**Hand-over note: visit to a crop-protection contractor**

They fog orchards and greenhouses for growers, and today a man walks in the fog. They want a radio-controlled tracked carrier with a pulse-jet thermal fogger and its chemical tanks, so that he can stand well clear. They run a fleet with their own workshop and would take 60 a year. They expect to repair it themselves.

**Load and handling**
- 60 litres of chemical; payload rating 70 kg.
- One person lifts each container in and out: 20 kg at most when filled.
- Their filling station uses caps with the 51 x 6 round thread.

**Size**
- Gates are 1.1 m wide. The trailer bed takes 1.9 m of length and 260 kg of dry machine.
- It works under wires 1.2 m up, at any setting of the fogger.
- Irrigation pipes lie on the ground: 80 mm clear between the tracks.

**Driving**
- 48 V, to suit their chargers; 1,500 W of drive power in all.
- At least 2.5 km/h, and two hours of driving on level ground per charge.
- Slopes of 10 degrees fully laden, turning on the spot, and standing still on that slope with the power off.

**Fogging**
- The jet must point 15 degrees up, 5 down and 40 to either side. They change this between jobs, not during them.

**Safety**
- An emergency stop to ISO 13850, 0.6 to 1.7 m above the ground and reachable from behind. It stops drive, fuel and chemical, and releasing it must start nothing.
- Loss of radio, or of the flame, must stop the chemical.

**Environment**
- Rain, hosing down, mud, spilt chemical, and petrol on board.

**Price**
- They will pay if we build it for about 8,000 dollars. At 60 a year there is little to spread tooling over.

# The design

**What the ground asks of the drive**

I size at the limits: 260 kg dry plus 70 kg is 330 kg, or 3,240 N. With rolling resistance at a tenth of the weight, a 10 degree slope needs 3,240 x sin 10 + 320 = 880 N. Turning on the spot is harder. The track lies flat for 571 mm, so with a scrub coefficient of 0.6 the turning moment is 0.6 x 3,240 x 0.571 / 4 = 277 N m. Over 620 mm between the tracks that is 450 N each, or 610 N with rolling.

Each side gets a 750 W, 3,000 rpm motor of 2.4 N m on a 30:1 worm reducer, for about 50 N m at the wheel, at 70% efficiency, and 100 at the peak. The track's cord runs at 86 mm radius, so a track pulls 50 / 0.086 = 580 N, and 1,160 N at the peak. The slope is within the rating of two tracks. A spot turn on grippy ground borrows from the peak for a few seconds. Nine teeth of 60 mm pitch at 100 rpm give 54 m/min, or 3.2 km/h.

**Where four tanks can stand**

Two 30 litre tanks would weigh over 30 kg each, so the lifting limit makes it four of 15 litres. Two rows of two would stretch a machine of 1,672 mm to about 1,980 mm, which overruns the trailer. They therefore stand in one row across the tail, in a basket 996 mm wide that overhangs both tracks. The gap between the inner pair holds the stop button and the hoses.

Full tanks pull the weight rearward. The batteries lie low at the front: 50 kg at 190 mm ahead of the middle offsets about half of 70 kg at 260 mm behind it.

**Lead in the nose**

Four 12 V, 45 Ah lead-acid batteries give 2,160 Wh. Lithium would save mass, but the mass is useful here and the price is not. They lie head to flank in a square of 344 mm, under a clamp that also carries the electrics shelf on rubber mounts.

**Driving a wheel that no shaft can reach**

The drive wheel sits at the track's rear corner, behind the hull and level with its floor. A reducer on the wheel itself would hang in the mud. I keep motor and reducer inside the hull and run an 08B chain, 190.5 mm between centres, to the wheel. On 16 teeth (32.6 mm radius) it pulls 50 / 0.0326 = 1.5 kN, and 3.1 at the peak.

The sprocket overhangs the wheel's inner 6205 bearing. That bearing sees about 3.1 x 154 / 126.5 + 1.2 = 5 kN, against a static rating near 7.8. The output shaft runs in the reducer's bearings alone, with the chain 44 mm outside its face; their rating for 3.1 kN must be confirmed before release, or an outer bearing added. The short key bears at 4,000 N / (28 x 3 mm) = 48 MPa, and twice that at the peak. The wheel's bearings sit in two milled aluminium arms. A stop bolt pushes both arms back by up to 6.5 mm as the chain wears.

**Keeping the track on**

Each side has two swing arms, each with a rocking two-wheel bogie and a coil shock with 20 mm of bump travel. Rigid road wheels would be simpler, but would lift the track off its load at every pipe.

The idler and a lower wheel ride on one sliding carriage. In reverse at peak torque both runs pull on it: 2 x 1,160 = 2,320 N. The tensioner's spring is preloaded to 2,430 N, so it should yield to a trapped stone and not to the motor. That margin is only 5% and leaves out the track's tension at rest, so a higher preload or a lower peak in reverse must be worked out, and each unit's preload measured.

**Aiming by hand**

A motorised pan and tilt head would cost two more drives for something set between jobs. The fogger sits in a cradle and yoke with clamp screws in arc slots: 45 degrees to each side, and from 10 down to 20 up. For any other direction the robot turns on the spot.

**Chemical without a pump**

An electric pump would have to survive every chemical. Instead the engine's pressure goes through a check valve into the tanks and pushes the liquid out. The price is a pressure vessel of plastic. At the relief valve's 0.35 bar a broad side carries 0.035 x 353 x 375 = 4.6 kN, hence 5 mm walls in HDPE.

The resonator grows when hot: about 17e-6 x 780 mm x 600 K = 8 mm. It is fixed at the rear and slides in front. The dosing nozzles pass through slots, and the feed pipes slide in grommets with 12.8 mm before their unions.

Petrol stays in a vented can and an open, drained tray, apart from igniter and relays. A hand pump backs up the starting compressor.

**Processes for sixty a year**

- Hull, its covers, basket and pedestal are mostly laser-cut, folded steel, welded where they must be and powder coated. They need no tools of their own.
- Frame plates are laser-cut aluminium; wheels, pins and bushes are turned from bar.
- Hot and polished parts are 304 stainless: cut, folded, rolled or spun, and mostly welded.
- The tanks, 240 a year, are rotomoulded. The mould sees no injection pressure, so it stays cheap.
- Motors, reducers, tracks, chains, shocks, carburettors and valves are bought.

**Wires and hoses**

The battery's plus lead passes an 80 A fuse, an isolator and a contactor. The stop button feeds every coil: contactor, brakes, relays and valves. A pressure switch piped to the chamber sits in the chemical valve's lead. The harness to the fogger has a slack loop under the basket, so the mount can swing.

**Building and servicing it**

The tub is welded first. Then come the reducers, the track units built on the bench, chains, tracks and motors, then batteries and shelf. The covers close on foam gaskets. Pedestal, basket, tanks and fogger follow. The outer tanks have no bar over them and lift straight out once their hose caps are off; the inner ones need the hoop unbolted too. The chain is set with its cover off.

**Check against the brief**

- 60 litres: nearly 2 stay behind in the tanks' front feet, so each is filled to 15.5 litres, which it has room for: met. It then weighs about 18 kg against 20: met. 70 kg: at the dividers an outer tank bends the basket with 172 N x 127 mm / 950 mm³ = 23 MPa, against 235 for its steel: met.
- 51 x 6 caps: the necks have that thread: met.
- Width 996 mm of 1,100 with the fogger straight ahead: met. Length 1,672 mm, about 1,695 with the nozzle down, of 1,900: met. Height about 910 mm travelling, about 1,075 at full tilt, of 1,200: met.
- Dry mass: 200 kg is the working figure, and a sum by assemblies comes nearer 230. Both are under 260; weigh the first.
- 80 mm clear between the tracks: missed. The belly's screw heads clear 95 mm, but the chain guards hang to 48 mm in a strip about 24 mm wide beside each track. Will the buyer accept 80 mm over the middle 390 mm only? If not, the drive wheel must rise by more than 32 mm with its chain: it then leaves the ground and the tail sinks on the rear shocks, so the rise and the footing under the tanks have to be worked out anew.
- 48 V, 1,500 W, 3.2 km/h against 2.5: met.
- Slope of 10 degrees: met, 880 N against 1,160. Holding: the 4 N m brakes give 120 N m at each wheel, 1,390 N a track against 560 in all: met.
- Turning on the spot: 610 N a track, above the rated 580 and under the 1,160 at the peak: to be tested.
- Two hours: 320 N x 0.9 m/s at 55% efficiency, plus 80 W for the electrics, is about 600 W, so 1,500 usable Wh last 2.5 hours. To be tested.
- Aim: 20 degrees up, 10 down and 45 to each side, against 15, 5 and 40: met. At 20 degrees up the fuel cage passes the tanks by only a few millimetres; check this on the first build, and end the slot lower if they touch.
- Stop button: 735 mm up, within 600 to 1,700, at the rear: met. ISO 13850 asks for a yellow background, which the black post alone would not give, so a yellow plate 60 mm across lies behind the button's 40 mm head: met. The rest of that standard is to be tested. Restart lock-out, radio loss and flame-out depend partly on the controller's software: to be tested.
- Rain, washing, mud and spilt chemical: to be tested.
- Petrol: that no vapour or leak reaches the hot engine or the spark plug isn't shown; the shielding has to be worked out.
- Repair by their own workshop: the wearing parts are bought or machined, and screwed or pressed in: met.
- Price: not costed, which must be done first. Lead-acid batteries, hand aiming, untooled sheet metal and bought drives serve it.

Trade-offs, which I accept except where a change is named:
- The tank walls have an estimated margin of only 1.2 at relief pressure, and HDPE softens when warm. A burst would spray chemical, so the relief valve must open at a lower pressure, to be worked out for warm HDPE under lasting load; larger jets may have to make up the flow. Pressure-test the first ones with water at 40 °C.
- Each tank's front foot keeps nearly half a litre that the suction strainer can't reach.
- A few swing arms may need fitting by hand for end play.
- Large sheets come off the laser with square edges, which can cut a hand. Every edge but those of the clinch nuts' holes is therefore rounded right after cutting, which adds bench time.
- Many short screws rely on thread locker.

Open points, none of them in the model below yet:
- Holding up release: the tanks' pressure, the tensioners' preload, the reducers' bearings, the petrol's shielding and the price.
- Waiting for the buyer: the clearance beside the tracks. Release needs that answer too.

design.py (build123d, millimetres) builds the pieces and their assembly, and ends with product, the parts list, where each made piece names the folder of its shop programs. Its other words: bodies: what moves as one, the first standing still; joins: how the copies of a body hold; joints: a tree, each at 0 in the pose drawn; stops: copies that meet at the end of a range; loops: pins that close a linkage; couples: gears, screws, belts and cables; springs: their two ends; cables: drawn only; order: each copy with the way it comes from, and how far; show: about six seconds of the product at work; carries: the load of its use; yearly: how many are made in a year; spec: the ratings, loads, sizes and flows of such a product; drives: what moves each axis; tools: tool points with their payload. Part 1 of 5:

FILE: design.py
"""Tracked fogging robot: a radio-controlled carrier with a pulse-jet fogger and four chemical tanks. +x is the nozzle end, +y the left."""
import math
from collections import defaultdict, namedtuple

from build123d import *


# Stock gauges
FOIL, THIN, LIGHT, COVER, STRIP, WALL, PLATE, HEAVY, SLAB = 0.91, 1.21, 1.52, 1.9, 2.28, 3.04, 4.76, 6.35, 7.94
CLEAR = {3: 3.4, 4: 4.5, 5: 5.5, 6: 6.6, 8: 9, 10: 11}  # clearance holes
CLINCH_HOLE = {4: 5.4, 5: 6.4, 6: 8.7}  # for self-clinching nuts
RUN, PRESS = 0.05, 0.04  # off a shaft that runs, on one that is pressed in
SEAT_PRESS = 0.01  # off a bearing's M7 seat in aluminium, and on its k5 journal
BREAK = 0.5  # lead-in chamfer
WASHER = 1.6  # ISO 7089 M6 and M8

# Hull: corners of its side as (x, z)
HULL_HALF, HULL_FLANGE, HULL_SCREW_Y = 200, 24, 186
CHIN, CREASE, NOSE, RIDGE = (368, 100), (478, 258), (478, 357), (100, 416)
SHOULDER, TAIL, HEEL, KEEL = (-216, 390), (-386, 263), (-386, 190), (-318, 100)
GASKET, GASKET_FREE = WASHER, 2.4  # foam, squeezed until the cover meets the washers that lie in it
DECK_TOP = GASKET + COVER
GASKET_WIDE, OPENING_HALF = 20, HULL_HALF - HULL_FLANGE
RIDGE_RAIL, SHOULDER_RAIL, TAIL_LIP, NOSE_LIP = (24, 16), (24, 36), 30, 24  # the legs that lie under the covers' cross seams
PAST_RAIL = 110  # what stands under a rail is lowered so far ahead of its place
FLOOR_Z = CHIN[1] + WALL
CHIN_LIP, CHIN_SCREW_Y, CHIN_SCREW_UP = 50, 67, 36
NOSE_PEAK, NOSE_BOW = 4, 18  # the front deck overhangs the nose in an arc
DRIP_LIP, DRIP_HALF, TAIL_DROP = 12, 165, 4  # the mid deck sheds spills over the tail cover
# Screws along each edge of the side, from the edge's first corner
CHIN_SCREWS, NOSE_SCREWS = (50, 138), (20, 79)
FRONT_SCREWS, MID_SCREWS, TAIL_SCREWS = (50, 207, 355), (34, 180, 285), (25, 100, 185)
SEAM_SCREW_IN, TAIL_SCREW_IN = 14, 18  # from a cross seam
PANEL_Z, PANEL_HOLE = 228, 22.3
ISOLATOR_Y, SOCKET_Y = -70, -135
AERIAL_OUT, AERIAL_Y, AERIAL_Z, AERIAL_LEAN, AERIAL_SCREWS, AERIAL_LEAD_Y = 66, 50, 196, 7, (16, 36), 10
GLAND_AT, GLAND_HOLE = (128, -20), 25.3
BREATHER_AT, FITTING_HOLE, DRAIN_X, DRAIN = (275, 0), 12.2, (-300, -10, 190), 5

# Batteries and electrics
BATTERY, BATTERY_POST, BATTERY_GAP = (222, 120, 175), (90, 35), 2  # case 6-EVF-45; the four lie head to flank in a square
PACK_X, PACK_HALF, TRAY_LIP, TRAY_PLAY = 190, (BATTERY[0] + BATTERY_GAP + BATTERY[1]) / 2, 20, 2  # a case may be 2 over or under each size
POST, BOOT = (16, 6), (24, 14)
PILLAR_X = (PACK_X - 40, PACK_X + 40)
BATTERY_Z = FLOOR_Z + LIGHT
CLAMP_BAR, MOUNT_X, MOUNT_Y, MOUNT_HIGH = (30, 286), (PACK_X - 112, PACK_X + 112), 132, 15
SHELF_X, SHELF_HALF, SHELF_NOTCH = (66, 436), 165, (44, 36)
CLAMP_PAD, CLAMP_PAD_FREE = 6.5, 10
CLAMP_Z = BATTERY_Z + BATTERY[2] + CLAMP_PAD
SHELF_Z = CLAMP_Z + SLAB + MOUNT_HIGH
# On the shelf: piece, its middles, its size, and how far its two screws lie from the middle
SHELF_UNITS = {
    "Motor driver": ([(160, -85), (160, 85)], (130, 76, 44), 72),
    "Contactor": ([(115, 0)], (48, 44, 52), 31),
    "Main fuse": ([(388, -32)], (64, 26, 26), 39),
    "Branch fuse": ([(398, -75), (398, -105)], (30, 18, 24), 22),
    "Converter": ([(300, -88)], (74, 74, 28), 44),
    "Receiver": ([(300, -18)], (46, 28, 14), 30),
}
UNIT_FOOT = 3
BOARD, BOARD_AT, BOARD_HOLES, BOARD_LIFT = (120, 90, 1.6), (318, 68), (110, 80), 8
SOCKETS = {"supply": (52, -6), "stop": (52, 14), "fogger": (24, 37), "contactor": (-10, 37), "right brake": (-24, 37), "left brake": (-38, 37),
           "left driver": (-53, 14), "right driver": (-53, -8), "receiver": (-18, -39)}  # keyed JST VH and XH sockets on the board

# Track unit: wheels as (x, z, radius); sideways sizes count from the middle of the track
TRACK_Y, TRACK_HALF, BELT, CORD, LINKS = 310, 90, 12, 11, 38
LUG_HIGH, ARCH, ARCH_R, ARCH_ALONG = 10, 7, 700, 150  # the stiff rubber bows up between the drive wheel and the carrier
TOOTH = ((3, 24, 19, 41), (-5, 16, 20, 34), (-21, 8, 23, 31))  # a guide tooth's sections: depth in the inner face, length, and its two sides
CROSS_RIB, POCKETS = (20, 0.5), ((-62, -20, 2), (-11, 11, 4), (20, 62, 2))  # a rib's width and its top under the wheels' lanes; the sides and depth of the pockets between the ribs
DRIVE_WHEEL, LOWER_WHEEL, IDLER, CARRIER = (-400, 97, 75), (338, 107, 63), (431, 238, 67), (-52, 304, 39)
ARM_PIVOT, BOGIE_PIN, SHOCK_PIN, SHOCK_TOP = (24, 138), (118, 68), (118, 85), (118, 235)
ROAD_SPREAD, ROAD_DROP, ROAD_R, ROAD_HALF = 53, 12, 34, 17
BOGIE_IN, SWING_IN, BOGIE_ROCK = 19.5, 25.3, 15
FRAME_IN = 42
FRAME_OUT = FRAME_IN + PLATE
CARRIAGE_IN = 36.7
CARRIAGE_OUT = CARRIAGE_IN + PLATE
GUIDES, GUIDE_D, GUIDE_FLATS, GUIDE_HEAD = ((345, 212), (341, 188), (74, 175)), 20, 14, (22, 3)
CARRIAGE_TAIL = 47
ADJUST, TAKE_UP = 30, 10  # the carriage recoils so far, and the tensioner's threaded eye moves it so far forward as the track stretches
TENSION_REAR, TENSION_FRONT = (115, 270), (330, 270)
POSTS = ((-72, 215), (0, 180), (172, 215))
FRAME_TIES, TIE_BOSS = ((-211, 238), (-150, 246), (-74, 246)), (24, 6)
GUIDE_BAR, GUIDE_BAR_SCREWS = (20, 32, 12), ((114, 74), (198, 79))  # its width, and its ends beyond the screws, which count along and above the drive arm
RIB, RIB_LONG = (40, 20, 3), 288  # channel
POST_D, POST_PIN, POST_SPIGOT = 32, 20, 16
PIN_D, SMALL_PIN_D, EYE_WIDE = 16, 10, 38
SPIGOT, SPIGOT_PLAY = {5: 8, 8: 12}, 0.2  # by its screw, the end of a pin that stands in a plate, and its play in a laser-cut hole
SWING_HUB_D, BOGIE_BUSH_D = 22, 14
SHOCK_STROKE, SHOCK_SAG = 20, 6  # left for a bump, and taken by the weight
DISC_IN, DISC_OUT, DISC_RECESS, DISC_SEAT = 49, 77, 3, 62
CAP_D, CAP_HIGH, CAP_SCREW_R, END_WASHER_D = 58, 10, 22, 32
IDLER_TUBE_D, CARRIER_TUBE_D = 48, 29
SIDE_SCREWS, STANDOFF = ((-2, 254), (-58, 180), (-127, 145), (129, 221), (187, 178)), 32
FISHBONES, FISH_TILT, FISH_SLOT = ((-65, 220), (189, 245), (44, 165)), 4, 3.1
FISH_BARBS = ((8, 13), (28, 11), (46, 10), (62, 8))  # place along the spine, length

# Drive: the reducer's shaft, a chain and a toothed wheel between two arms
OUTPUT_Z, CHAIN_PITCH, CHAIN_TEETH, CHAIN_SPAN = 163, 12.7, 16, 15  # chain 08B-1
CHAIN_CENTRES = CHAIN_SPAN * CHAIN_PITCH
CHAIN_R = CHAIN_PITCH / 2 / math.sin(math.pi / CHAIN_TEETH)
ARM_SLOPE = math.degrees(math.asin((OUTPUT_Z - DRIVE_WHEEL[1]) / CHAIN_CENTRES))
ARM_TIES, COVER_SCREWS = (114, CHAIN_CENTRES + 50), (44, 88, 132)
# The arms slide in the frame plates to set the chain: so far forward to close its link, and so far back as it wears. A stop bolt bears on the rear post
CHAIN_SLACKEN, CHAIN_TAKE_UP, ARM_NOSE, STOP_BOLT, STOP_BOLT_THREAD = 1.5, 6.5, 290, 60, 28
TIE_D, TIE_SPIGOT, TIE_BORE, TIE_SEAT = 20, 15, 10, 5
ARM_THICK, ARM_STEP, ARM_STEP_AT, ARM_R, ARM_TIP_R = 29, 9, 88, 36, 16
ARM_SHOULDER_D, ARM_COUNTERBORE = 46, (15, 9)
BEARING_IN = FRAME_OUT + ARM_STEP
COVER_ENDS, COVER_R, COVER_SPACER = (-2, 193), 57, 11
# The chain guard counts along the inner arm, and from its outer face
CHAIN_GUARD_R, CHAIN_GUARD_LONG, CHAIN_GUARD_STEP, CHAIN_GUARD_DEEP = ARM_R + COVER_SPACER + LIGHT, 235, 48, (37, 32)
CHAIN_GUARD_TAB, CHAIN_GUARD_SCREWS, CHAIN_GUARD_SCREW_IN = (85, 175, 20), ((100, 1), (160, 1), (150, -1)), 11
CHAIN_GUARD_HOLES, CHAIN_GUARD_HOLE = ((70, 1), (8, -1)), 10  # to oil the chain and feel its sag, and a drain
SHAFT_D, KEY, KEY_DEEP, LONG_KEY, SHORT_KEY = 25, (8, 7), 4, 56, 28  # keys DIN 6885 B, which bear over their whole length
DRIVE_TEETH, TOOTH_SCREW_R, HUB_PILOT = 9, 66, 40
TOOTH_GAP, TOOTH_TIP_R = 30, 3  # room for a guide tooth to swing in and out
SPROCKET_LONG, SPROCKET_TEETH_AT, SPROCKET_HUB_R, SET_SCREW_AT, SET_SCREW_LONG = 30, 20, 23, 11.5, 6
BEARINGS = {"6001": (12, 28, 8), "6004": (20, 42, 12), "6205": (25, 52, 15), "6901": (12, 24, 6)}
REDUCER_Y, REDUCER_HALF, REDUCER_PCD, WORM_UP, WORM_FLANGE, RATIO = 129, 46, 85, 50, 80, 30  # size 50 worm reducer
MOTOR_LONG, MOTOR_SQUARE, MOTOR_SCREWS, BRAKE_LONG = 120, 100, 80, 33
SEAL, SEAL_PILOT, REDUCER_PILOT = (32, 47, 7), 54, (70, 2.5)
REDUCER_FACE = REDUCER_HALF - REDUCER_PILOT[1]
SEAL_HOUSING_LONG = HULL_HALF - WALL - REDUCER_Y - REDUCER_FACE
SPROCKET_Y = TRACK_Y - BEARING_IN - BEARINGS["6205"][2]
CHAIN_LINE = ARM_THICK - ARM_STEP - BEARINGS["6205"][2] - SPROCKET_TEETH_AT
OUTPUT_SHAFT_LONG = SPROCKET_Y - (REDUCER_Y - REDUCER_HALF) - 1
AXLE_LONG = 2 * (BEARING_IN + BEARINGS["6205"][2]) + SPROCKET_LONG - 1
# Keys: the middle, from the shaft's outer end or from under its head, and the length
OUTPUT_KEYS = ((SPROCKET_LONG / 2, SHORT_KEY), (SPROCKET_Y - REDUCER_Y, LONG_KEY))
AXLE_KEYS = ((BEARING_IN + BEARINGS["6205"][2], LONG_KEY), (AXLE_LONG + 1 - SPROCKET_LONG / 2, SHORT_KEY))

# Basket and tanks, from the middle of the basket's underside
BASKET_AT, BASKET_LEAN = (-243, 438), 6.4
BASKET_LONG, BASKET_HALF, BASKET_HIGH, POCKET_IN = 368, 498, 200, 265
BASKET_LIP, BASKET_WALL = 32, 70
BASKET_SLOT, BASKET_SLOT_X, BASKET_SLOT_Z = (145, 58, 24), 85.5, (61, 148)
BRACKET_Y, BRACKET_SCREW_X, BRACKET_SCREW_Y = 169, 62, 154
TANK, TANK_Y, TANK_ROUND = (353, 160, 375), (156, 392), 25
TANK_WALL = 5  # the tanks stand under the engine's pressure, up to the relief valve's
TANK_NECK_X, TANK_NECK, TANK_CAP = 104, (48, 26), (62, 22)
NECK_PITCH, RIDGE_R, RIDGE_HIGH, RIDGE_FLANK, NECK_THREAD_DOWN, CAP_BORE = 6, 2, 1.5, 2.65, 17, 52  # a moulded round thread 51 x 6
TANK_HANDLE, TANK_HANDLE_DOWN, TANK_NOTCH = (106, 28), 18, (156, 42)
TANK_GROOVE = ((60, 11), (10, 1.5))  # a cone that runs out under the handle: its radius and depth at the floor, and at the top
HOOP_X, HOOP_Z, HOOP_R, HOOP_TUBE, HOOP_POST, HOOP_POST_HIGH, HOOP_BOLT_Z = -42, 403, 90, (30, 1.5), (35, 2), 300, 275
HOOP_Y = POCKET_IN + LIGHT + HOOP_POST[0] / 2
HOOP_FOOT_Z = 245
TANK_STOP, TANK_FOOT_X, TANK_PLAY = (20, 2, 50), 115, 2
MANIFOLD_SCREW_Y, MANIFOLD_ACCESS = 30, 11.5
STOP_POST, STOP_POST_TOP, STOP_Z = (70, 48, 350), 20, 322  # carries the stop button between the inner tanks, 735 above the ground
STOP_PLATE = (60, 1.5)  # the yellow background behind the button: diameter and thickness
LEDGE_X, LEDGE_HALF, LEDGE_LIP, CORD_GRIP_X = (148, 187), 50, 14, 164
STRAINER, STRAINER_X = (16, 30), -150  # in the lowest corner of a leaning tank

# Pedestal, from the ridge of the deck
BRIDGE_X, BRIDGE_HALF, BRIDGE_FRONT_HALF = (-48, 196), 197, 174
AZIMUTH_X, AZIMUTH, AZIMUTH_LOCK_R, KING_PIN_D = 146, 45, 54, 16
TURN_DISC = (160, 10)
LEG_X, LEG_Y = (148, 194), 169
YOKE_BASE, YOKE_TOP, YOKE_PIVOT_UP, YOKE_CROWN = 104, 56, 133, 52
TILT_POSE, TILT, TILT_LOCK_UP, TILT_BUSH_D = 1.5, (-10, 20), 28, 12  # at the slot's end the fuel cage clears the tanks at every azimuth
FOGGER_HALF, FOGGER_FLOOR, FOGGER_TOP, BED, BED_FREE = 110, -31, 220, 4, 6
CRADLE_BASE, CRADLE_TOP, CRADLE_EAR = 86, 81, 141
CRADLE_WING, WING_SCREWS = (-86, 76, -29, 30), ((-70, -3), (56, -3))
STRAP_WIDE, STRAP_FOOT, STRAP_SCREW_X, STRAP_SCREW_Y, STRAP_SLEEVE = 52, 98, 17, 130, (10, 1.5)
YOKE_IN = FOGGER_HALF + PLATE + SLAB

# Fogger, from the tilt axis
BARREL_Y, BARREL_Z = -38, 152
JACKET_R, JACKET_X = 68, (-131, 288)
HOOD_X, HOOD_R, HOOD_LONG, HOOD_RISE, HOOD_WRAP, HOOD_ROW = 84, 52, 206, 5, 72, 10
GUARD_WRAP, TROUGH_WRAP, FRONT_PLATE_X = 105, 92, 279
JACKET_SLOT, JACKET_ROW, SLOT_PITCH = (16, 4.4), 7.5, 22
BARREL_R, BARREL_END, BARREL_SLOT, BARREL_ROWS = 44, 808, (15, 3.8), 28
JACKET_SCREWS = ((-58, 112), (216, 112), (-66, 150), (219, 150))  # x, degrees from the top
SHROUD, SHROUD_X = (102, 1), (-126, 234)
NOZZLE, NOZZLE_END = (60, 1), 946
HEAD_R, HEAD_SCREW_R, HEAD_AIR_R, HEAD_AIR_SLOT = 66, 59, 45, 8
CHAMBER, CHAMBER_LONG, CONE_LONG, RESONATOR, RESONATOR_END, SPIDER_X = (76, 1.5), 140, 70, (34, 1.5), 905, 760
INTAKE, INTAKE_Y, CARB_Y, CARB_X, CARB_SCREW_Z, PLUG_UP = (25, 1.5), 24, 47, -159, 21, 25
HEAD_BOSS = (16, 9)
DOSING_X, DOSING_R, GROWTH = (612, 660), 27, 8  # the hot resonator carries the dosing nozzles so far forward
DOSING_BOSS, PIPE_GROMMET = (16, DOSING_R - RESONATOR[0] / 2), 12
PIPE, PIPE_R, PIPE_Y, PIPE_END_Y, PIPE_RISE_X = (8, 1), 16, 76, 19, 600
PIPE_START = 214  # the feed pipes' unions stay clear of the shield's grommets when the engine is hot
VALVES, VALVE_SEAT = ((410, BARREL_Z), (493, 110)), 20
BASE_X, BASE_TOP, PANEL_Y, PANEL_FLANGE = (-80, 236), 35, 34, 60
SHIELD_X, SHIELD_SCREW_X, SHIELD_SCREW_Y = (-82, 246), (-62, 200), 84
SADDLE_SCREW_Y, SADDLE_SCREW_IN, SADDLE_EAR_Z = 45, 14, 22
PETROL_VALVE_X, TRAY_DRAIN_X = 70, (-52, 110, 200)  # the petrol stays in the open tray, away from the starting gear
SHIELD_VENT, SHIELD_VENT_Z, SHIELD_DRAIN_X = (44, 5), range(84, 169, 12), (75, 135, 215)
START_BUTTON = (86, 198)
HARNESS_HOLE, CHEMICAL_HOLE, SENSE_HOLE, SERVICE_HOLE = GROMMETS = (58, 20), (86, 20), (58, 56), (62, 190)  # y and z
CAGE_X, CAGE_OUT, CAGE_Z, CAGE_CORNER = (-233, -65), 192, (-22, 190), 14
CAGE_SCREW_X, CAGE_SCREW_Z, CAGE_SLOT_X, CAGE_ROWS, CAGE_PITCH = -56, (-4, 84, 172), (-186, -107), 12, 16.5
FUEL_CAN, FUEL_NECK_X, FUEL_TAIL_X = (160, 76, 225), -52, 10
PUMP_Y, PUMP_Z, PUMP_TUBE, PUMP_X, PUMP_STROKE = 66, 272, (32, 1.5), (-83, 230), 250
PUMP_BRACKET_X, PUMP_SCREW_Z, PUMP_ROD, PUMP_GRIP = (-46, 193), 243, 8, 62
BAY_X, BAY_TOP = (-52, 222), 98  # the opening in the panel, between the tray and the jacket
GEAR_X, GEAR_Y, GEAR_Z, GEAR_BACK = (-56, 226), 58, 38, 84  # the shelf in that bay
GEAR_SCREWS, GEAR_LIP, GEAR_PORT = ((0, 16), (170, 16)), 32, 12
# On that shelf: piece, its middles (x, y), its size, and how far its two screws lie from the middle
PANEL_UNITS = {
    "Relay box": ([(-30, GEAR_Y)], (36, 30, 26), 12),
    "Igniter": ([(20, GEAR_Y)], (46, 30, 26), 14),
    "Pressure switch": ([(66, GEAR_Y)], (30, 30, 26), 9),
    "Compressor": ([(124, GEAR_Y)], (70, 36, 36), 24),
    "Solenoid valve": ([(202, GEAR_Y)], (40, 36, 44), 12),
}
AIR_TEE, TEE_ARM, TEE_STEM = (-129, -50, -4), 14, (6, 12)  # push-in fittings for 6 mm hose
UNION = (14, 32)  # push-in union for 8 mm pipe and hose

ON_FLOOR, HANGING = (Align.CENTER, Align.CENTER, Align.MIN), (Align.CENTER, Align.CENTER, Align.MAX)


def polar(radius, degrees, about=(0, 0)):
    return about[0] + radius * math.cos(math.radians(degrees)), about[1] + radius * math.sin(math.radians(degrees))


def heading(a, b):
    return math.degrees(math.atan2(b[1] - a[1], b[0] - a[0]))


def beside(a, b, along, out=0):
    """The point so far along the line from a to b, and so far to its right."""
    return polar(out, heading(a, b) - 90, polar(along, heading(a, b), a))


def crossing(a, b, c, d):
    """Where the lines a-b and c-d meet."""
    share = ((c[0] - a[0]) * (d[1] - c[1]) - (c[1] - a[1]) * (d[0] - c[0])) / ((b[0] - a[0]) * (d[1] - c[1]) - (b[1] - a[1]) * (d[0] - c[0]))
    return a[0] + share * (b[0] - a[0]), a[1] + share * (b[1] - a[1])


def shifted(points, outs, closed=True):
    """The corners of a polyline whose edges are moved to their right, each by its own amount."""
    lines = [(beside(a, b, 0, out), beside(a, b, math.dist(a, b), out)) for a, b, out in zip(points, [*points[1:], points[0]], outs)]
    corners = [crossing(*before, *after) for before, after in zip(lines, lines[1:])]
    return [crossing(*lines[-1], *lines[0]), *corners] if closed else [lines[0][0], *corners, lines[-1][1]]


def on_arm(along, above=0):
    """A point on the axis of the drive arm, or so far above it."""
    return polar(above, ARM_SLOPE + 90, polar(along, ARM_SLOPE, DRIVE_WHEEL))


OUTPUT = on_arm(CHAIN_CENTRES)
DECK_SLOPE = heading(SHOULDER, RIDGE)


def face_of(edges):
    face = Face(Wire(edges))
    return face if face.normal_at().Z > 0 else -face


def contour(*corners):
    """A flat outline through corners (x, y) or (x, y, radius)."""
    runs = []
    for before, corner, after in zip(corners[-1:] + corners[:-1], corners, corners[1:] + corners[:1]):
        at, radius = Vector(*corner[:2]), corner[2] if len(corner) > 2 else 0
        back, on = (Vector(*before[:2]) - at).normalized(), (Vector(*after[:2]) - at).normalized()
        half = math.radians(back.get_angle(on)) / 2
        reach = radius / math.tan(half)
        runs.append((at + back * reach, at + (back + on).normalized() * (radius / math.sin(half) - radius), at + on * reach))
    edges = []
    for (start, middle, end), following in zip(runs, runs[1:] + runs[:1]):
        if (end - start).length > 1e-6:
            edges.append(Edge.make_three_point_arc(start, middle, end))
        if (following[0] - end).length > 1e-6:
            edges.append(Edge.make_line(end, following[0]))
    return face_of(edges)


def wraps(circles):
    """For a band laid anticlockwise round circles (x, y, radius): the angles at which it meets and leaves each."""
    leaves = [heading(a, b) - math.degrees(math.acos((a[2] - b[2]) / math.dist(a[:2], b[:2]))) for a, b in zip(circles, circles[1:] + circles[:1])]
    return [(meet, meet + (leave - meet) % 360) for meet, leave in zip(leaves[-1:] + leaves[:-1], leaves)]


def banded(*circles, grow=0):
    """The flat shape inside a band laid anticlockwise round circles."""
    arcs = [[polar(c[2] + grow, angle, c) for angle in (meet, (meet + leave) / 2, leave)] for c, (meet, leave) in zip(circles, wraps(circles))]
    return face_of([edge for arc, following in zip(arcs, arcs[1:] + arcs[:1]) for edge in (Edge.make_three_point_arc(*arc), Edge.make_line(arc[2], following[0]))])


def folded(points, thick, radius=None):
    """The section of folded sheet: its metal lies left of the polyline, and its inside radius is one thickness unless given."""
    radius = radius or thick
    other = shifted(points, [-thick] * (len(points) - 1), closed=False)
    lefts = [math.sin(math.radians(heading(b, c) - heading(a, b))) > 0 for a, b, c in zip(points, points[1:], points[2:])]
    near = [(*p, radius + thick * left) for p, left in zip(points[1:], lefts)]
    far = [(*p, radius + thick * (not left)) for p, left in zip(other[1:], lefts)]
    return contour(points[0], *near, points[-1], other[-1], *far[::-1], other[0])


def flange(a, b, wide, thick, trim=(1.5, 1.5), down=False):
    """A flange on the edge a-b of an anticlockwise blank that lies on z = 0; its outer face stands two thicknesses beyond the edge."""
    way = Vector(*polar(1, heading(a, b)))
    plane = Plane(Vector(*beside(a, b, trim[0])), x_dir=(way.Y, -way.X, 0), z_dir=-way)
    line = [(2 * thick, thick - wide), (2 * thick, thick), (-1, thick)] if down else [(-1, 0), (2 * thick, 0), (2 * thick, wide)]
    return Solid.extrude(plane * folded(line, thick), way * (math.dist(a, b) - sum(trim)))


def edges_of(points):
    return list(zip(points, [*points[1:], points[0]]))


def rectangle(x0, x1, y0, y1):
    return [(x0, y0), (x1, y0), (x1, y1), (x0, y1)]


def lathe(*corners):
    """The half section of a round piece, from corners (radius, z)."""
    return Plane.XZ * contour(*corners)


def both_ends(*corners):
    """The half section of a round piece that is alike at both ends, from the corners above z = 0."""
    return lathe(*corners, *[(r, -z) for r, z in corners[::-1]])


def tapped(size, face, deep, way=-1):
    """Corners (radius, z) of a blind tapped hole in the axis, from its mouth to the drill's point."""
    core = {4: 3.3, 5: 4.2, 6: 5, 8: 6.8, 10: 8.5}[size] / 2
    drilled = deep + 0.5 * size
    return [(size / 2, face), (size / 2, face + way * deep), (core, face + way * deep), (core, face + way * drilled), (0, face + way * (drilled + 0.6 * core))]


def ring_of(radius, count, start=0):
    return [polar(radius, start + 360 * k / count) for k in range(count)]


def radial(degrees, radius, z=0):
    """A plane that faces away from the z axis; its x runs along the axis."""
    return Plane((*polar(radius, degrees), z), x_dir=(0, 0, 1), z_dir=(*polar(1, degrees), 0))


def on_edge(a, b, along, z):
    """A plane on the outer face of the flange a-b."""
    return Plane((*beside(a, b, along), z), z_dir=(*polar(1, heading(a, b) - 90), 0))


def tube(size, long):
    with BuildPart() as piece:
        with BuildSketch():
            Circle(size[0] / 2)
            Circle(size[0] / 2 - size[1], mode=Mode.SUBTRACT)
        extrude(amount=long)
    return piece.part


def ring(bore, outside, long):
    return tube((outside, (outside - bore) / 2), long)


def sleeve(bore, outside, long):
    with BuildPart() as piece:
        r = outside / 2
        revolve(lathe((bore / 2, 0), (r - BREAK, 0), (r, BREAK), (r, long - BREAK), (r - BREAK, long), (bore / 2, long)), Axis.Z)
    return piece.part


def pin(d, long, size, deep):
    """A pin about its middle, tapped at both ends."""
    with BuildPart() as piece:
        revolve(both_ends((d / 2, long / 2 - BREAK), (d / 2 - BREAK, long / 2), *tapped(size, long / 2, deep)), Axis.Z)
    return piece.part


def spigot_pin(d, between, plate, size, deep):
    """A pin about its middle. Its shoulders space two plates; its tapped ends stand in them and take the shear off the screws."""
    spigot, end = (SPIGOT[size] - RUN) / 2, between / 2 + plate - 0.4
    with BuildPart() as piece:
        revolve(both_ends((d / 2, between / 2), (spigot, between / 2), (spigot, end - 0.3), (spigot - 0.3, end), *tapped(size, end, deep)), Axis.Z)
    return piece.part


# ---- Hull

HULL = [CHIN, CREASE, NOSE, RIDGE, SHOULDER, TAIL, HEEL, KEEL]
HULL_SCREWS = (CHIN_SCREWS, NOSE_SCREWS, FRONT_SCREWS, MID_SCREWS, TAIL_SCREWS)
# Screws across the hull, by the piece that holds their nuts: the cover's face, the place along it, and y
SEAM_SCREWS = {
    "Nose cover": [(NOSE, RIDGE, SEAM_SCREW_IN, 0)],
    "Ridge rail": [(NOSE, RIDGE, math.dist(NOSE, RIDGE) - SEAM_SCREW_IN, 0)],
    "Shoulder rail": [(*row, side * CHIN_SCREW_Y) for row in ((RIDGE, SHOULDER, math.dist(RIDGE, SHOULDER) - SEAM_SCREW_IN), (SHOULDER, TAIL, TAIL_SCREWS[0])) for side in (-1, 1)],
    "Belly": [(*row, side * CHIN_SCREW_Y) for row in ((SHOULDER, TAIL, math.dist(SHOULDER, TAIL) - TAIL_SCREW_IN), (CHIN, CREASE, CHIN_SCREW_UP)) for side in (-1, 1)],
}
RIB_HOLES = sorted({z - FLOOR_Z for _, z in POSTS})


def make_hull_side_left():
    """The reliefs between its flanges are welded shut and ground flush."""
    blank = shifted(HULL, [-2 * WALL] * len(HULL_SCREWS) + [0] * 3)
    with BuildPart() as side:
        with BuildSketch():
            add(contour(*blank))
            with Locations(OUTPUT):
                Circle(SEAL_PILOT / 2 + 0.2, mode=Mode.SUBTRACT)
                with Locations(*ring_of(REDUCER_PCD / 2, 4, 45)):
                    Circle(CLEAR[8] / 2, mode=Mode.SUBTRACT)
            with Locations(*POSTS):
                Circle(POST_SPIGOT / 2 + 0.2, mode=Mode.SUBTRACT)
        extrude(amount=WALL)
        for (a, b), trim in zip(edges_of(blank), ((10, 1.5), (1.5, 1.5), (1.5, 1.5), (1.5, 1.5), (1.5, 10))):
            add(flange(a, b, HULL_FLANGE, WALL, trim))
        with Locations(*[on_edge(a, b, along, HULL_HALF - HULL_SCREW_Y) for (a, b), screws in zip(edges_of(HULL), HULL_SCREWS) for along in screws]):
            Cylinder(CLINCH_HOLE[6] / 2, 2 * WALL + 1, mode=Mode.SUBTRACT)
    return side.part


def make_hull_side_right():
    with BuildPart() as side:
        add(make_hull_side_left())
        mirror(about=Plane.XY, mode=Mode.REPLACE)
    return side.part


def make_belly():
    """Tail wall, floor and the lips under the tail cover and the nose, welded between the sides."""
    half = HULL_HALF - WALL
    with BuildPart() as belly:
        with BuildSketch(Plane.XZ):
            add(folded([beside(TAIL, SHOULDER, TAIL_LIP), TAIL, HEEL, KEEL, CHIN, beside(CHIN, CREASE, CHIN_LIP)], WALL))
        extrude(amount=half, both=True)
        with Locations(*[(CHIN[0] - 8, side * half, CHIN[1] - 1) for side in (-1, 1)]):
            Box(40, 2 * HULL_FLANGE, 60, align=(Align.MIN, Align.CENTER, Align.MIN), mode=Mode.SUBTRACT)
        with Locations(*[(TAIL[0] - 1, side * HULL_HALF, TAIL[1] - 4) for side in (-1, 1)]):
            Box(40, 2 * HULL_FLANGE + 1, 40, align=(Align.MIN, Align.CENTER, Align.MIN), mode=Mode.SUBTRACT)
        with BuildSketch(Plane.YZ.offset(TAIL[0])):
            with Locations(*[(y, PANEL_Z) for y in (ISOLATOR_Y, SOCKET_Y)]):
                Circle(PANEL_HOLE / 2)
            with Locations(*[(AERIAL_Y, AERIAL_Z + up) for up in AERIAL_SCREWS]):
                Circle(CLINCH_HOLE[5] / 2)
            with Locations((AERIAL_LEAD_Y, PANEL_Z)):
                Circle(4)  # aerial lead
        extrude(amount=WALL, mode=Mode.SUBTRACT)
        with Locations(*[(x, 0, CHIN[1]) for x in PILLAR_X]):
            Cylinder(CLEAR[8] / 2, WALL, align=ON_FLOOR, mode=Mode.SUBTRACT)
        with Locations(*[(x, 0, CHIN[1]) for x in DRAIN_X]):
            Cylinder(DRAIN / 2, WALL, align=ON_FLOOR, mode=Mode.SUBTRACT)
        with Locations(*seam_screws("Belly")):
            Cylinder(CLINCH_HOLE[6] / 2, 2 * WALL + 1, mode=Mode.SUBTRACT)
    return belly.part


def on_hull(a, b, along, y, out=0):
    """A place on the hull's face a-b: z points out of the hull, x from a to b."""
    (x, z), (dx, dz) = beside(a, b, along, out), polar(1, heading(a, b))
    return Location(Plane((x, y, z), x_dir=(dx, 0, dz), z_dir=(dz, 0, -dx)))


def seam_screws(piece, out=0):
    return [on_hull(*screw, out) for screw in SEAM_SCREWS[piece]]


def seam_holes(a, b):
    return [(along, y) for screws in SEAM_SCREWS.values() for *face, along, y in screws if face == [a, b]]


def cross_rail(name, before, corner, after, legs):
    """Welded between the sides' flanges, and flush with them"""
    with BuildPart() as rail:
        with BuildSketch(Plane.XZ):
            add(folded([beside(corner, before, legs[0]), corner, beside(corner, after, legs[1])], WALL))
        extrude(amount=OPENING_HALF, both=True)
        with Locations(*seam_screws(name)):
            Cylinder(CLINCH_HOLE[6] / 2, 2 * WALL + 1, mode=Mode.SUBTRACT)
    return rail.part


def make_ridge_rail():
    return cross_rail("Ridge rail", NOSE, RIDGE, SHOULDER, RIDGE_RAIL)


def make_shoulder_rail():
    return cross_rail("Shoulder rail", RIDGE, SHOULDER, TAIL, SHOULDER_RAIL)


def make_wall_rib():
    """Takes a track post's moment from the floor to the deck flange"""
    wide, deep, wall = RIB
    with BuildPart() as rib:
        with BuildSketch():
            Rectangle(wide, deep, align=(Align.CENTER, Align.MIN))
            with Locations((0, wall)):
                Rectangle(wide - 2 * wall, deep, align=(Align.CENTER, Align.MIN), mode=Mode.SUBTRACT)
        extrude(amount=RIB_LONG)
        with BuildSketch(Plane.XZ):
            with Locations(*[(0, up) for up in RIB_HOLES]):
                Circle(CLEAR[10] / 2)
        extrude(amount=-wall, mode=Mode.SUBTRACT)
    return rib.part


def make_nose_cover():
    """Its top lip lies between the sides' flanges, under the front deck's gasket"""
    with BuildPart() as cover:
        with BuildSketch(Plane.XZ):
            add(folded(shifted([CHIN, CREASE, NOSE, beside(NOSE, RIDGE, NOSE_LIP)], [DECK_TOP, DECK_TOP, 0], closed=False), COVER))
        extrude(amount=HULL_HALF, both=True)
        with Locations(*[(NOSE[0], side * HULL_HALF, NOSE[1] - 4.5) for side in (-1, 1)]):
            Box(4 * NOSE_LIP, 2 * HULL_FLANGE + 1, 20, align=ON_FLOOR, mode=Mode.SUBTRACT)
        with Locations(*nose_screws()):
            Cylinder(CLEAR[6] / 2, 2 * COVER + 1, mode=Mode.SUBTRACT)
        with Locations(*seam_screws("Nose cover")):
            Cylinder(CLINCH_HOLE[6] / 2, 2 * COVER + 1, mode=Mode.SUBTRACT)
    return cover.part


def nose_screws():
    return [on_hull(a, b, *hole, DECK_TOP) for a, b in edges_of(HULL)[:2] for hole in cover_holes(a, b)]


def cover_holes(a, b):
    return [(along, side * HULL_SCREW_Y) for along in HULL_SCREWS[HULL.index(a)] for side in (-1, 1)] + seam_holes(a, b)


def make_front_deck():
    with BuildPart() as deck:
        with BuildSketch():
            with BuildLine():
                long = math.dist(NOSE, RIDGE)
                Polyline((-NOSE_PEAK, -HULL_HALF), (long, -HULL_HALF), (long, HULL_HALF), (-NOSE_PEAK, HULL_HALF))
                ThreePointArc((-NOSE_PEAK, HULL_HALF), (-NOSE_PEAK - NOSE_BOW, 0), (-NOSE_PEAK, -HULL_HALF))
            make_face()
            with Locations(*cover_holes(NOSE, RIDGE)):
                Circle(CLEAR[6] / 2, mode=Mode.SUBTRACT)
        extrude(amount=COVER)
    return deck.part


def make_mid_deck():
    with BuildPart() as deck:
        with BuildSketch():
            long = math.dist(RIDGE, SHOULDER)
            Rectangle(long, 2 * HULL_HALF, align=(Align.MIN, Align.CENTER))
            RectangleRounded(long + DRIP_LIP, 2 * DRIP_HALF, 5, align=(Align.MIN, Align.CENTER))
            with Locations(*cover_holes(RIDGE, SHOULDER)):
                Circle(CLEAR[6] / 2, mode=Mode.SUBTRACT)
            with Locations((GLAND_AT[0], -GLAND_AT[1])):
                Circle(GLAND_HOLE / 2, mode=Mode.SUBTRACT)
            with Locations(BREATHER_AT):
                Circle(FITTING_HOLE / 2, mode=Mode.SUBTRACT)
        extrude(amount=COVER)
    return deck.part


def make_tail_cover():
    with BuildPart() as cover:
        with BuildSketch():
            add(contour(*rectangle(TAIL_DROP, math.dist(SHOULDER, TAIL) + 2, -HULL_HALF, HULL_HALF)))
            with Locations(*cover_holes(SHOULDER, TAIL)):
                Circle(CLEAR[6] / 2, mode=Mode.SUBTRACT)
        extrude(amount=COVER)
    return cover.part


def gasket(a, b, start, bars):
    """A frame of self-adhesive closed-cell foam under a cover, before it is squeezed. bars: how far its window stays from a and from b."""
    long, half = math.dist(a, b), HULL_SCREW_Y + GASKET_WIDE / 2
    with BuildPart() as frame:
        with BuildSketch():
            add(contour(*rectangle(start, long, -half, half)))
            add(contour(*rectangle(bars[0], long - bars[1], -OPENING_HALF, OPENING_HALF)), mode=Mode.SUBTRACT)
            with Locations(*cover_holes(a, b)):
                Circle(6, mode=Mode.SUBTRACT)  # holds an ISO 7089 M6 washer
        extrude(amount=GASKET_FREE)
    return frame.part


def make_chin_gasket():
    return gasket(CHIN, CREASE, CHIN_SCREW_UP - GASKET_WIDE / 2, (CHIN_SCREW_UP + GASKET_WIDE / 2, 0))


def make_nose_gasket():
    """One of two strips, which butt on the chin gasket and on the front gasket"""
    with BuildPart() as strip:
        with BuildSketch():
            Rectangle(math.dist(CREASE, NOSE), GASKET_WIDE, align=(Align.MIN, Align.CENTER))
            with Locations(*[(along, 0) for along in NOSE_SCREWS]):
                Circle(6, mode=Mode.SUBTRACT)
        extrude(amount=GASKET_FREE)
    return strip.part


def make_front_gasket():
    return gasket(NOSE, RIDGE, -GASKET_FREE, (NOSE_LIP, RIDGE_RAIL[0]))


def make_mid_gasket():
    return gasket(RIDGE, SHOULDER, 0, (RIDGE_RAIL[1], SHOULDER_RAIL[0]))


def make_tail_gasket():
    return gasket(SHOULDER, TAIL, TAIL_DROP, (SHOULDER_RAIL[1], TAIL_LIP))


AERIAL_SEAT = Rot(0, -AERIAL_LEAN, 0) * Pos(-AERIAL_OUT, 0, 0)


def make_aerial_bracket():
    with BuildPart() as bracket:
        with BuildSketch(Plane.XZ):
            add(folded([polar(-AERIAL_OUT - 14, AERIAL_LEAN), (0, 0), (0, AERIAL_SCREWS[1] + 10)], WALL))
        extrude(amount=22, both=True)
        with Locations(AERIAL_SEAT):
            Hole(CLEAR[6] / 2)
        with BuildSketch(Plane.YZ):
            with Locations(*[(0, up) for up in AERIAL_SCREWS]):
                Circle(CLEAR[5] / 2)
        extrude(amount=-WALL, mode=Mode.SUBTRACT)
    return bracket.part


def battery_places():
    return [Pos(PACK_X, 0) * Rot(0, 0, -90 * k) * Pos(BATTERY[0] / 2 - PACK_HALF, PACK_HALF - BATTERY[1] / 2) for k in range(4)]


def battery_posts(end):
    """The minus (-1) or plus (1) posts, on top of the cases."""
    return [(at * Pos(end * BATTERY_POST[0], BATTERY_POST[1], BATTERY_Z + BATTERY[2])).position for at in battery_places()]


def make_battery_tray():
    half = PACK_HALF + TRAY_PLAY - LIGHT
    blank = rectangle(PACK_X - half, PACK_X + half, -half, half)
    with BuildPart() as tray:
        with BuildSketch():
            add(contour(*blank))
            with Locations(*[(x, 0) for x in (*PILLAR_X, DRAIN_X[-1])]):
                Circle(PIN_D / 2 + 0.3, mode=Mode.SUBTRACT)
            with Locations(*battery_places()):
                RectangleRounded(BATTERY[0] - 50, BATTERY[1] - 50, 15, mode=Mode.SUBTRACT)
        extrude(amount=LIGHT)
        for a, b in edges_of(blank):
            add(flange(a, b, TRAY_LIP, LIGHT))
    return tray.part


def make_battery_pillar():
    return pin(PIN_D, CLAMP_Z - FLOOR_Z, 8, 20)


def make_clamp_pad():
    """Foam under each bar of the clamp, before the batteries squeeze it"""
    with BuildPart() as pad:
        Box(CLAMP_BAR[0] - 4, 2 * MOUNT_Y - 20, CLAMP_PAD_FREE, align=HANGING)
    return pad.part


def mount_places():
    return [(x, side * MOUNT_Y) for x in MOUNT_X for side in (-1, 1)]


def make_battery_clamp():
    """Holds all four batteries down, and carries the shelf"""
    with BuildPart() as clamp:
        with BuildSketch() as outline:
            with Locations(*[(x, 0) for x in MOUNT_X]):
                Rectangle(*CLAMP_BAR)
            with Locations((PACK_X, 0)):
                Rectangle(MOUNT_X[1] - MOUNT_X[0], CLAMP_BAR[0])
            fillet(outline.vertices(), 5)
            with Locations(*[(x, 0) for x in PILLAR_X]):
                Circle(CLEAR[8] / 2, mode=Mode.SUBTRACT)
            with Locations(*mount_places()):
                Circle(2.5, mode=Mode.SUBTRACT)  # M5
        extrude(amount=SLAB)
    return clamp.part


def board_holes():
    return [(x * BOARD_HOLES[0] / 2, y * BOARD_HOLES[1] / 2) for x in (-1, 1) for y in (-1, 1)]


def shelf_screws():
    return [(x + end * reach, y) for middles, _, reach in SHELF_UNITS.values() for x, y in middles for end in (-1, 1)]


def make_shelf():
    """Carries the electrics and takes the drivers' heat"""
    with BuildPart() as shelf:
        with BuildSketch():
            add(contour(*[(*corner, 8) for corner in rectangle(*SHELF_X, -SHELF_HALF, SHELF_HALF)]))
            with Locations((battery_posts(-1)[2].X, -SHELF_HALF)):
                RectangleRounded(SHELF_NOTCH[0], 2 * SHELF_NOTCH[1], 12, mode=Mode.SUBTRACT)  # over the pack's minus post, which is connected last
            with Locations(*mount_places()):
                Circle(CLEAR[5] / 2, mode=Mode.SUBTRACT)
            with Locations(*shelf_screws()):
                Circle(CLINCH_HOLE[4] / 2, mode=Mode.SUBTRACT)
            with Locations(BOARD_AT):
                with Locations(*board_holes()):
                    Circle(1.5, mode=Mode.SUBTRACT)  # M3
        extrude(amount=WALL)
    return shelf.part


def make_control_board():
    with BuildPart() as board:
        with BuildSketch():
            Rectangle(*BOARD[:2])
            with Locations(*board_holes()):
                Circle(1.6, mode=Mode.SUBTRACT)
        extrude(amount=BOARD[2])
    return board.part


# ---- Track units

def fore_and_aft(*points):
    return [(end * x, z) for x, z in points for end in (-1, 1)]


BAR_SCREWS = [on_arm(*at) for at in GUIDE_BAR_SCREWS]


def make_frame_plate():
    """The two plates of a track unit. Their tails rise on both sides of the guide teeth."""
    with BuildPart() as plate:
        with BuildSketch():
            add(contour((-310, 110, 12), (-150, 125, 60), (0, 110, 80), (200, 140, 60), (290, 166, 40), (374, 170, 10), (374, 230, 10), (160, 248, 15), (134, 287, 12), (98, 287, 12),
                        (60, 270, 30), (-10, 276, 15), (-28, 328, 18), (-72, 328, 18), (-100, 272, 20), (-162, 264, 20), (*on_arm(208, 89), 40), (*on_arm(104, 83), 8), (*on_arm(104, 58), 20),
                        (-322, 160, 12)))
            with Locations(*fore_and_aft(ARM_PIVOT, SHOCK_TOP), TENSION_REAR, *FRAME_TIES):
                Circle((SPIGOT[8] + SPIGOT_PLAY) / 2, mode=Mode.SUBTRACT)
            with Locations(*SIDE_SCREWS):
                Circle(CLEAR[8] / 2, mode=Mode.SUBTRACT)
            with Locations(*BAR_SCREWS):
                Circle(CLINCH_HOLE[5] / 2, mode=Mode.SUBTRACT)
            with Locations(on_arm(142, 42)):
                SlotOverall(56, 26, rotation=ARM_SLOPE, mode=Mode.SUBTRACT)
            with Locations(*[on_arm(along + (CHAIN_SLACKEN - CHAIN_TAKE_UP) / 2) for along in ARM_TIES]):
                SlotCenterToCenter(CHAIN_SLACKEN + CHAIN_TAKE_UP, TIE_SPIGOT + SPIGOT_PLAY, rotation=ARM_SLOPE, mode=Mode.SUBTRACT)
            with Locations(*POSTS):
                Circle(POST_PIN / 2 + 0.2, mode=Mode.SUBTRACT)
            with Locations(CARRIER[:2]):
                Circle(CARRIER_TUBE_D / 2 + 0.2, mode=Mode.SUBTRACT)
            with Locations(*[(x + (TAKE_UP - ADJUST) / 2, z) for x, z in GUIDES]):
                RectangleRounded(ADJUST + TAKE_UP + GUIDE_D + 0.4, GUIDE_FLATS + 0.3, 2.5, mode=Mode.SUBTRACT)
            for middle, radius in ((OUTPUT, 26), ((58, 227), 29), ((138, 174), 24), ((-112, 190), 22), ((-52, 150), 14)):
                with Locations(middle):
                    Circle(radius, mode=Mode.SUBTRACT)
        extrude(amount=PLATE)
    return plate.part


def make_frame_post():
    """Stands off the hull wall and carries both frame plates"""
    foot, top = TRACK_Y - FRAME_OUT - HULL_HALF, TRACK_Y + FRAME_OUT - HULL_HALF - 0.3
    spigot, end = POST_SPIGOT / 2, BREAK - WALL
    with BuildPart() as post:
        revolve(lathe(*tapped(10, end, 25, 1)[::-1], (spigot - BREAK, end), (spigot, end + BREAK), (spigot, 0), (POST_D / 2 - BREAK, 0), (POST_D / 2, BREAK),
                      (POST_D / 2, foot), (POST_PIN / 2, foot), (POST_PIN / 2, top - 1), (POST_PIN / 2 - 1, top), *tapped(8, top, 18)), Axis.Z)
    return post.part


def make_post_sleeve():
    return sleeve(POST_PIN + 0.5, 27, 2 * FRAME_IN)

def make_tie_pin():
    """Its ends slide in the frame plates' slots and stand in both drive arms, whose bolt passes through it"""
    spigot, end = (TIE_SPIGOT - RUN) / 2, FRAME_OUT + TIE_SEAT - BREAK
    with BuildPart() as tie:
        revolve(both_ends((TIE_D / 2, FRAME_IN), (spigot, FRAME_IN), (spigot, end - BREAK), (spigot - BREAK, end), (TIE_BORE / 2, end)), Axis.Z)
    return tie.part


def make_guide_bar():
    """About its rear screw. It lies under the top run, and keeps a slack track from whipping down onto the arms."""
    (wide, rear, front), span = GUIDE_BAR, math.dist(*BAR_SCREWS)
    with BuildPart() as bar:
        with BuildSketch():
            add(contour((-rear, -wide / 2, 3), (span + front, -wide / 2, 3), (span + front, wide / 2, 8), (-rear, wide / 2, 8)))
            with Locations((0, 0), (span, 0)):
                Circle(CLEAR[5] / 2, mode=Mode.SUBTRACT)
        extrude(amount=SLAB)
    return bar.part


def make_tie_boss():
    return sleeve(CLEAR[8], *TIE_BOSS)


def make_pivot_pin():
    return spigot_pin(PIN_D - RUN, 2 * FRAME_IN, PLATE, 8, 18)


def make_carriage_pin():
    return spigot_pin(PIN_D, 2 * CARRIAGE_IN, PLATE, 8, 18)


def make_bogie_pin():
    return spigot_pin(SMALL_PIN_D - RUN, 2 * SWING_IN, PLATE, 5, 13)


def make_eye_spacer():
    return sleeve(PIN_D + 0.5, 21, FRAME_IN - EYE_WIDE / 2 - 0.2)


def make_short_eye_spacer():
    return sleeve(PIN_D + 0.5, 21, CARRIAGE_IN - EYE_WIDE / 2 - 0.2)


def make_arm_spacer():
    """Keeps a swing arm's plate on its seat"""
    return sleeve(SWING_HUB_D + 0.5, 28, FRAME_IN - SWING_IN - PLATE - 0.2)


def make_road_spacer():
    """Keeps a road wheel's bearing on its journal"""
    return ring(BEARINGS["6001"][0] + 0.2, 16, BOGIE_IN - ROAD_HALF - 0.1)


def make_end_washer():
    return ring(CLEAR[8], END_WASHER_D, PLATE)


def make_swing_arm():
    with BuildPart() as arm:
        with BuildSketch():
            add(banded((*ARM_PIVOT, 18), (*BOGIE_PIN, 11), (*SHOCK_PIN, 10)))
            add(banded((52, 120, 6), (98, 85, 4), (100, 91, 4)), mode=Mode.SUBTRACT)
            with Locations(ARM_PIVOT):
                Circle(SWING_HUB_D / 2, mode=Mode.SUBTRACT)
            with Locations(BOGIE_PIN, SHOCK_PIN):
                Circle(SPIGOT[5] / 2, mode=Mode.SUBTRACT)
        extrude(amount=PLATE)
    return arm.part


def make_swing_hub():
    """The arm's bearing: both arm plates are pressed onto it"""
    seat, end, bore = (SWING_HUB_D + PRESS) / 2, FRAME_IN - 0.2, PIN_D / 2
    with BuildPart() as hub:
        revolve(both_ends((13, SWING_IN), (seat, SWING_IN), (seat, SWING_IN + 6), (seat - 0.3, SWING_IN + 7), (seat - 0.3, end), (bore + BREAK, end), (bore, end - BREAK)), Axis.Z)
    return hub.part


def make_bogie_plate():
    """About its pivot. The shock's pin runs in the arc slot and limits the rocking."""
    lift = SHOCK_PIN[1] - BOGIE_PIN[1]
    with BuildPart() as plate:
        with BuildSketch():
            add(banded((-ROAD_SPREAD, -ROAD_DROP, 10), (ROAD_SPREAD, -ROAD_DROP, 10), (0, lift - 5, 17)))
            Circle(BOGIE_BUSH_D / 2, mode=Mode.SUBTRACT)
            SlotArc(Edge.make_circle(lift, start_angle=90 - BOGIE_ROCK, end_angle=90 + BOGIE_ROCK), SMALL_PIN_D + 0.3, mode=Mode.SUBTRACT)
            with Locations(*fore_and_aft((ROAD_SPREAD, -ROAD_DROP))):
                Circle(SPIGOT[5] / 2, mode=Mode.SUBTRACT)
            for end in (-1, 1):
                add(contour((end * 15, -12, 3), (end * 48, -12, 3), (end * 15, 9, 3)), mode=Mode.SUBTRACT)
        extrude(amount=PLATE)
    return plate.part


def make_bogie_bush():
    seat, end, bore = (BOGIE_BUSH_D + PRESS) / 2, SWING_IN - 0.2, SMALL_PIN_D / 2
    with BuildPart() as bush:
        revolve(both_ends((8, BOGIE_IN), (seat, BOGIE_IN), (seat, end - BREAK), (seat - BREAK, end), (bore + 0.3, end), (bore, end - 0.3)), Axis.Z)
    return bush.part


def make_road_wheel():
    """Its seats are N7: the outer rings turn under the load."""
    seat, wide = BEARINGS["6001"][1] - 2 * SEAT_PRESS, BEARINGS["6001"][2]
    with BuildPart() as wheel:
        revolve(both_ends((ROAD_R, ROAD_HALF - 2), (ROAD_R - 2, ROAD_HALF), (seat / 2 + BREAK, ROAD_HALF), (seat / 2, ROAD_HALF - BREAK),
                          (seat / 2, ROAD_HALF - wide), (12, ROAD_HALF - wide)), Axis.Z)
    return wheel.part


def shouldered_axle(bearing, collar, seat_end, end, size, deep):
    """A bearing's seat on each side of a collar; beyond the seats it is a slip fit."""
    d, _, wide = BEARINGS[bearing]
    seat, slip = (d + SEAT_PRESS) / 2, (d - RUN) / 2
    with BuildPart() as axle:
        revolve(both_ends((collar / 2, seat_end - wide), (seat, seat_end - wide), (seat, seat_end - 1), (slip, seat_end - BREAK), (slip, end - BREAK), (slip - BREAK, end),
                          *tapped(size, end, deep)), Axis.Z)
    return axle.part


def make_road_axle():
    d, _, wide = BEARINGS["6001"]
    seat, slip, spigot, end = (d + SEAT_PRESS) / 2, (d - RUN) / 2, (SPIGOT[5] - RUN) / 2, BOGIE_IN + PLATE - 0.4
    with BuildPart() as axle:
        revolve(both_ends((7.5, ROAD_HALF - wide), (seat, ROAD_HALF - wide), (seat, ROAD_HALF - 1), (slip, ROAD_HALF - BREAK), (slip, BOGIE_IN), (spigot, BOGIE_IN),
                          (spigot, end - 0.3), (spigot - 0.3, end), *tapped(5, end, 13)), Axis.Z)
    return axle.part


def make_idler_axle():
    return shouldered_axle("6004", 25, CARRIAGE_OUT, DISC_SEAT - 0.5, 8, 18)


def make_carrier_axle():
    return shouldered_axle("6901", 15, FRAME_OUT, DISC_SEAT - 0.5, 8, 18)


def bearing_tube(bearing, pilot, shoulder, end):
    """Holds two bearings between two plates"""
    _, outside, wide = BEARINGS[bearing]
    seat = outside - SEAT_PRESS
    with BuildPart() as housing:
        revolve(both_ends((pilot / 2 + 1.5, shoulder), (pilot / 2, shoulder), (pilot / 2, end - BREAK), (pilot / 2 - BREAK, end), (seat / 2 + BREAK, end),
                          (seat / 2, end - BREAK), (seat / 2, end - wide), (outside / 2 - 2, end - wide)), Axis.Z)
    return housing.part


def make_idler_tube():
    return bearing_tube("6004", IDLER_TUBE_D, CARRIAGE_IN, CARRIAGE_OUT)


def make_carrier_tube():
    return bearing_tube("6901", CARRIER_TUBE_D, FRAME_IN, FRAME_OUT)


def wheel_disc(radius, rim, bore, boss, start):
    """One of a pair that runs outside the guide teeth; z counts from the middle of the track."""
    floor, pocket = DISC_OUT - DISC_RECESS, END_WASHER_D / 2 + 0.5
    with BuildPart() as disc:
        revolve(lathe((bore / 2, start + BREAK), (bore / 2 + BREAK, start), (boss / 2, start), (boss / 2, DISC_IN), (radius - 2, DISC_IN), (radius, DISC_IN + 2), (radius, DISC_OUT - 2),
                      (radius - 2, DISC_OUT), (radius - rim, DISC_OUT), (radius - rim - 2, floor), (pocket, floor), (pocket, DISC_SEAT), (bore / 2, DISC_SEAT)), Axis.Z)
        with Locations(*[(*at, floor) for at in ring_of(CAP_SCREW_R, 4)]):
            Hole(2.5, 13)  # M5
            Hole(2.1, 16)
    return disc.part


def make_idler_disc():
    return wheel_disc(IDLER[2], 10, 20, 26.5, CARRIAGE_OUT)


def make_lower_disc():
    return wheel_disc(LOWER_WHEEL[2], 10, 20, 26.5, CARRIAGE_OUT)


def make_carrier_disc():
    return wheel_disc(CARRIER[2], 6, 12, 15.5, FRAME_OUT)


def make_hub_cap():
    pilot = END_WASHER_D / 2 + 0.4
    with BuildPart() as cap:
        revolve(lathe((0, -1.5), (pilot - BREAK, -1.5), (pilot, -1), (pilot, 0), (CAP_D / 2, 0), (CAP_D / 2, CAP_HIGH - 1), (CAP_D / 2 - 1, CAP_HIGH), (0, CAP_HIGH)), Axis.Z)
        with Locations(*ring_of(CAP_SCREW_R, 4)):
            Hole(CLEAR[5] / 2)
    return cap.part


def make_carriage_plate():
    """Carries the idler and the lower wheel, and slides lengthwise. Its long tail takes the moment of the tensioner, which pushes above the track's pull."""
    (rear, level), (screw_x, screw_z) = GUIDES[2], SIDE_SCREWS[-1]
    with BuildPart() as plate:
        with BuildSketch() as outline:
            add(banded((*LOWER_WHEEL[:2], 32), (*IDLER[:2], 32), (*TENSION_FRONT, 14), (255, 200, 16)))
            add(contour((rear - 14, level - 13, 10), (150, level - CARRIAGE_TAIL / 2, 40), (300, level - CARRIAGE_TAIL / 2), (300, level + CARRIAGE_TAIL / 2),
                        (150, level + CARRIAGE_TAIL / 2, 40), (rear - 14, level + 13, 10)))
            fillet([outline.vertices().filter_by_position(Axis.Y, z - 0.1, z + 0.1).sort_by(Axis.X)[-1] for z in (level - CARRIAGE_TAIL / 2, level + CARRIAGE_TAIL / 2)], 8)
            with Locations((screw_x + (ADJUST - TAKE_UP) / 2, screw_z)):
                SlotCenterToCenter(ADJUST + TAKE_UP, 17, mode=Mode.SUBTRACT)  # clears the head of a standoff's screw
            with Locations(LOWER_WHEEL[:2], IDLER[:2]):
                Circle(IDLER_TUBE_D / 2 + 0.2, mode=Mode.SUBTRACT)
            with Locations(*GUIDES, TENSION_FRONT):
                Circle((SPIGOT[8] + SPIGOT_PLAY) / 2, mode=Mode.SUBTRACT)
            with Locations((298, 196), (382, 172)):
                Circle(13, mode=Mode.SUBTRACT)
        extrude(amount=PLATE)
    return plate.part


GUIDE_NECK = FRAME_OUT - CARRIAGE_OUT + 0.3


def flanged_bush(d, neck, head, thick):
    bore = CLEAR[8] / 2 - 0.25
    with BuildPart() as bush:
        revolve(lathe((bore, 0), (d / 2 - 0.3, 0), (d / 2, 0.3), (d / 2, neck), (head / 2, neck), (head / 2, neck + thick - BREAK), (head / 2 - BREAK, neck + thick), (bore, neck + thick)), Axis.Z)
    return bush.part


def make_guide_bush():
    """Its flats slide in a slot of the frame plate."""
    with BuildPart() as bush:
        add(flanged_bush(GUIDE_D, GUIDE_NECK, *GUIDE_HEAD))
        with Locations(*[(0, side * GUIDE_FLATS) for side in (-1, 1)]):
            Box(GUIDE_D, GUIDE_FLATS, GUIDE_NECK, align=ON_FLOOR, mode=Mode.SUBTRACT)
    return bush.part


def make_side_plate():
    with BuildPart() as plate:
        with BuildSketch():
            add(contour((-182, 105), (-24, 116, 10), (-9, 94, 10), (13, 94, 10), (30, 122, 10), (300, 146), (335, 178), (342, 281, 6), (6, 287), (-8, 272), (-60, 278), (-177, 235, 2), (-160, 207), (-182, 170)))
            for middle, radius in ((OUTPUT, 70), (CARRIER[:2], 53), (LOWER_WHEEL[:2], 77)):
                with Locations(middle):
                    Circle(radius, mode=Mode.SUBTRACT)
            with Locations(*SIDE_SCREWS):
                Circle(CLEAR[8] / 2, mode=Mode.SUBTRACT)
            with Locations(*[Location(at, FISH_TILT) for at in FISHBONES]):
                with Locations(((FISH_BARBS[0][0] + 73) / 2, 0)):
                    SlotCenterToCenter(73 - FISH_BARBS[0][0], FISH_SLOT, mode=Mode.SUBTRACT)
                for along, long in FISH_BARBS:
                    for angle in (-125, 125):
                        with Locations(polar(long / 2, angle, (along + 1, 0))):
                            SlotCenterToCenter(long, FISH_SLOT - 0.05, rotation=angle, mode=Mode.SUBTRACT)
        extrude(amount=WALL)
    return plate.part


def make_chain_cover():
    with BuildPart() as cover:
        with BuildSketch():
            add(banded(*[(along, 0, COVER_R) for along in COVER_ENDS]))
            with Locations(*[(along, 0) for along in COVER_SCREWS]):
                Circle(CLEAR[8] / 2, mode=Mode.SUBTRACT)
        extrude(amount=WALL)
    return cover.part


def make_cover_spacer():
    return sleeve(CLEAR[8], 18, COVER_SPACER)


def drive_arm_outline(nose):
    """The inner arm has a nose: it fills the chain guard to its end, and carries the stop bolt."""
    taper, tip = (CHAIN_GUARD_LONG + 10, ARM_NOSE) if nose else (CHAIN_CENTRES + 14, ARM_TIES[1] + ARM_TIP_R)
    corners = [(-ARM_R, -ARM_R, ARM_R), (taper, -ARM_R, ARM_R), (tip, -ARM_TIP_R, 10)]
    return contour(*corners, *[(x, -y, r) for x, y, r in corners[::-1]])
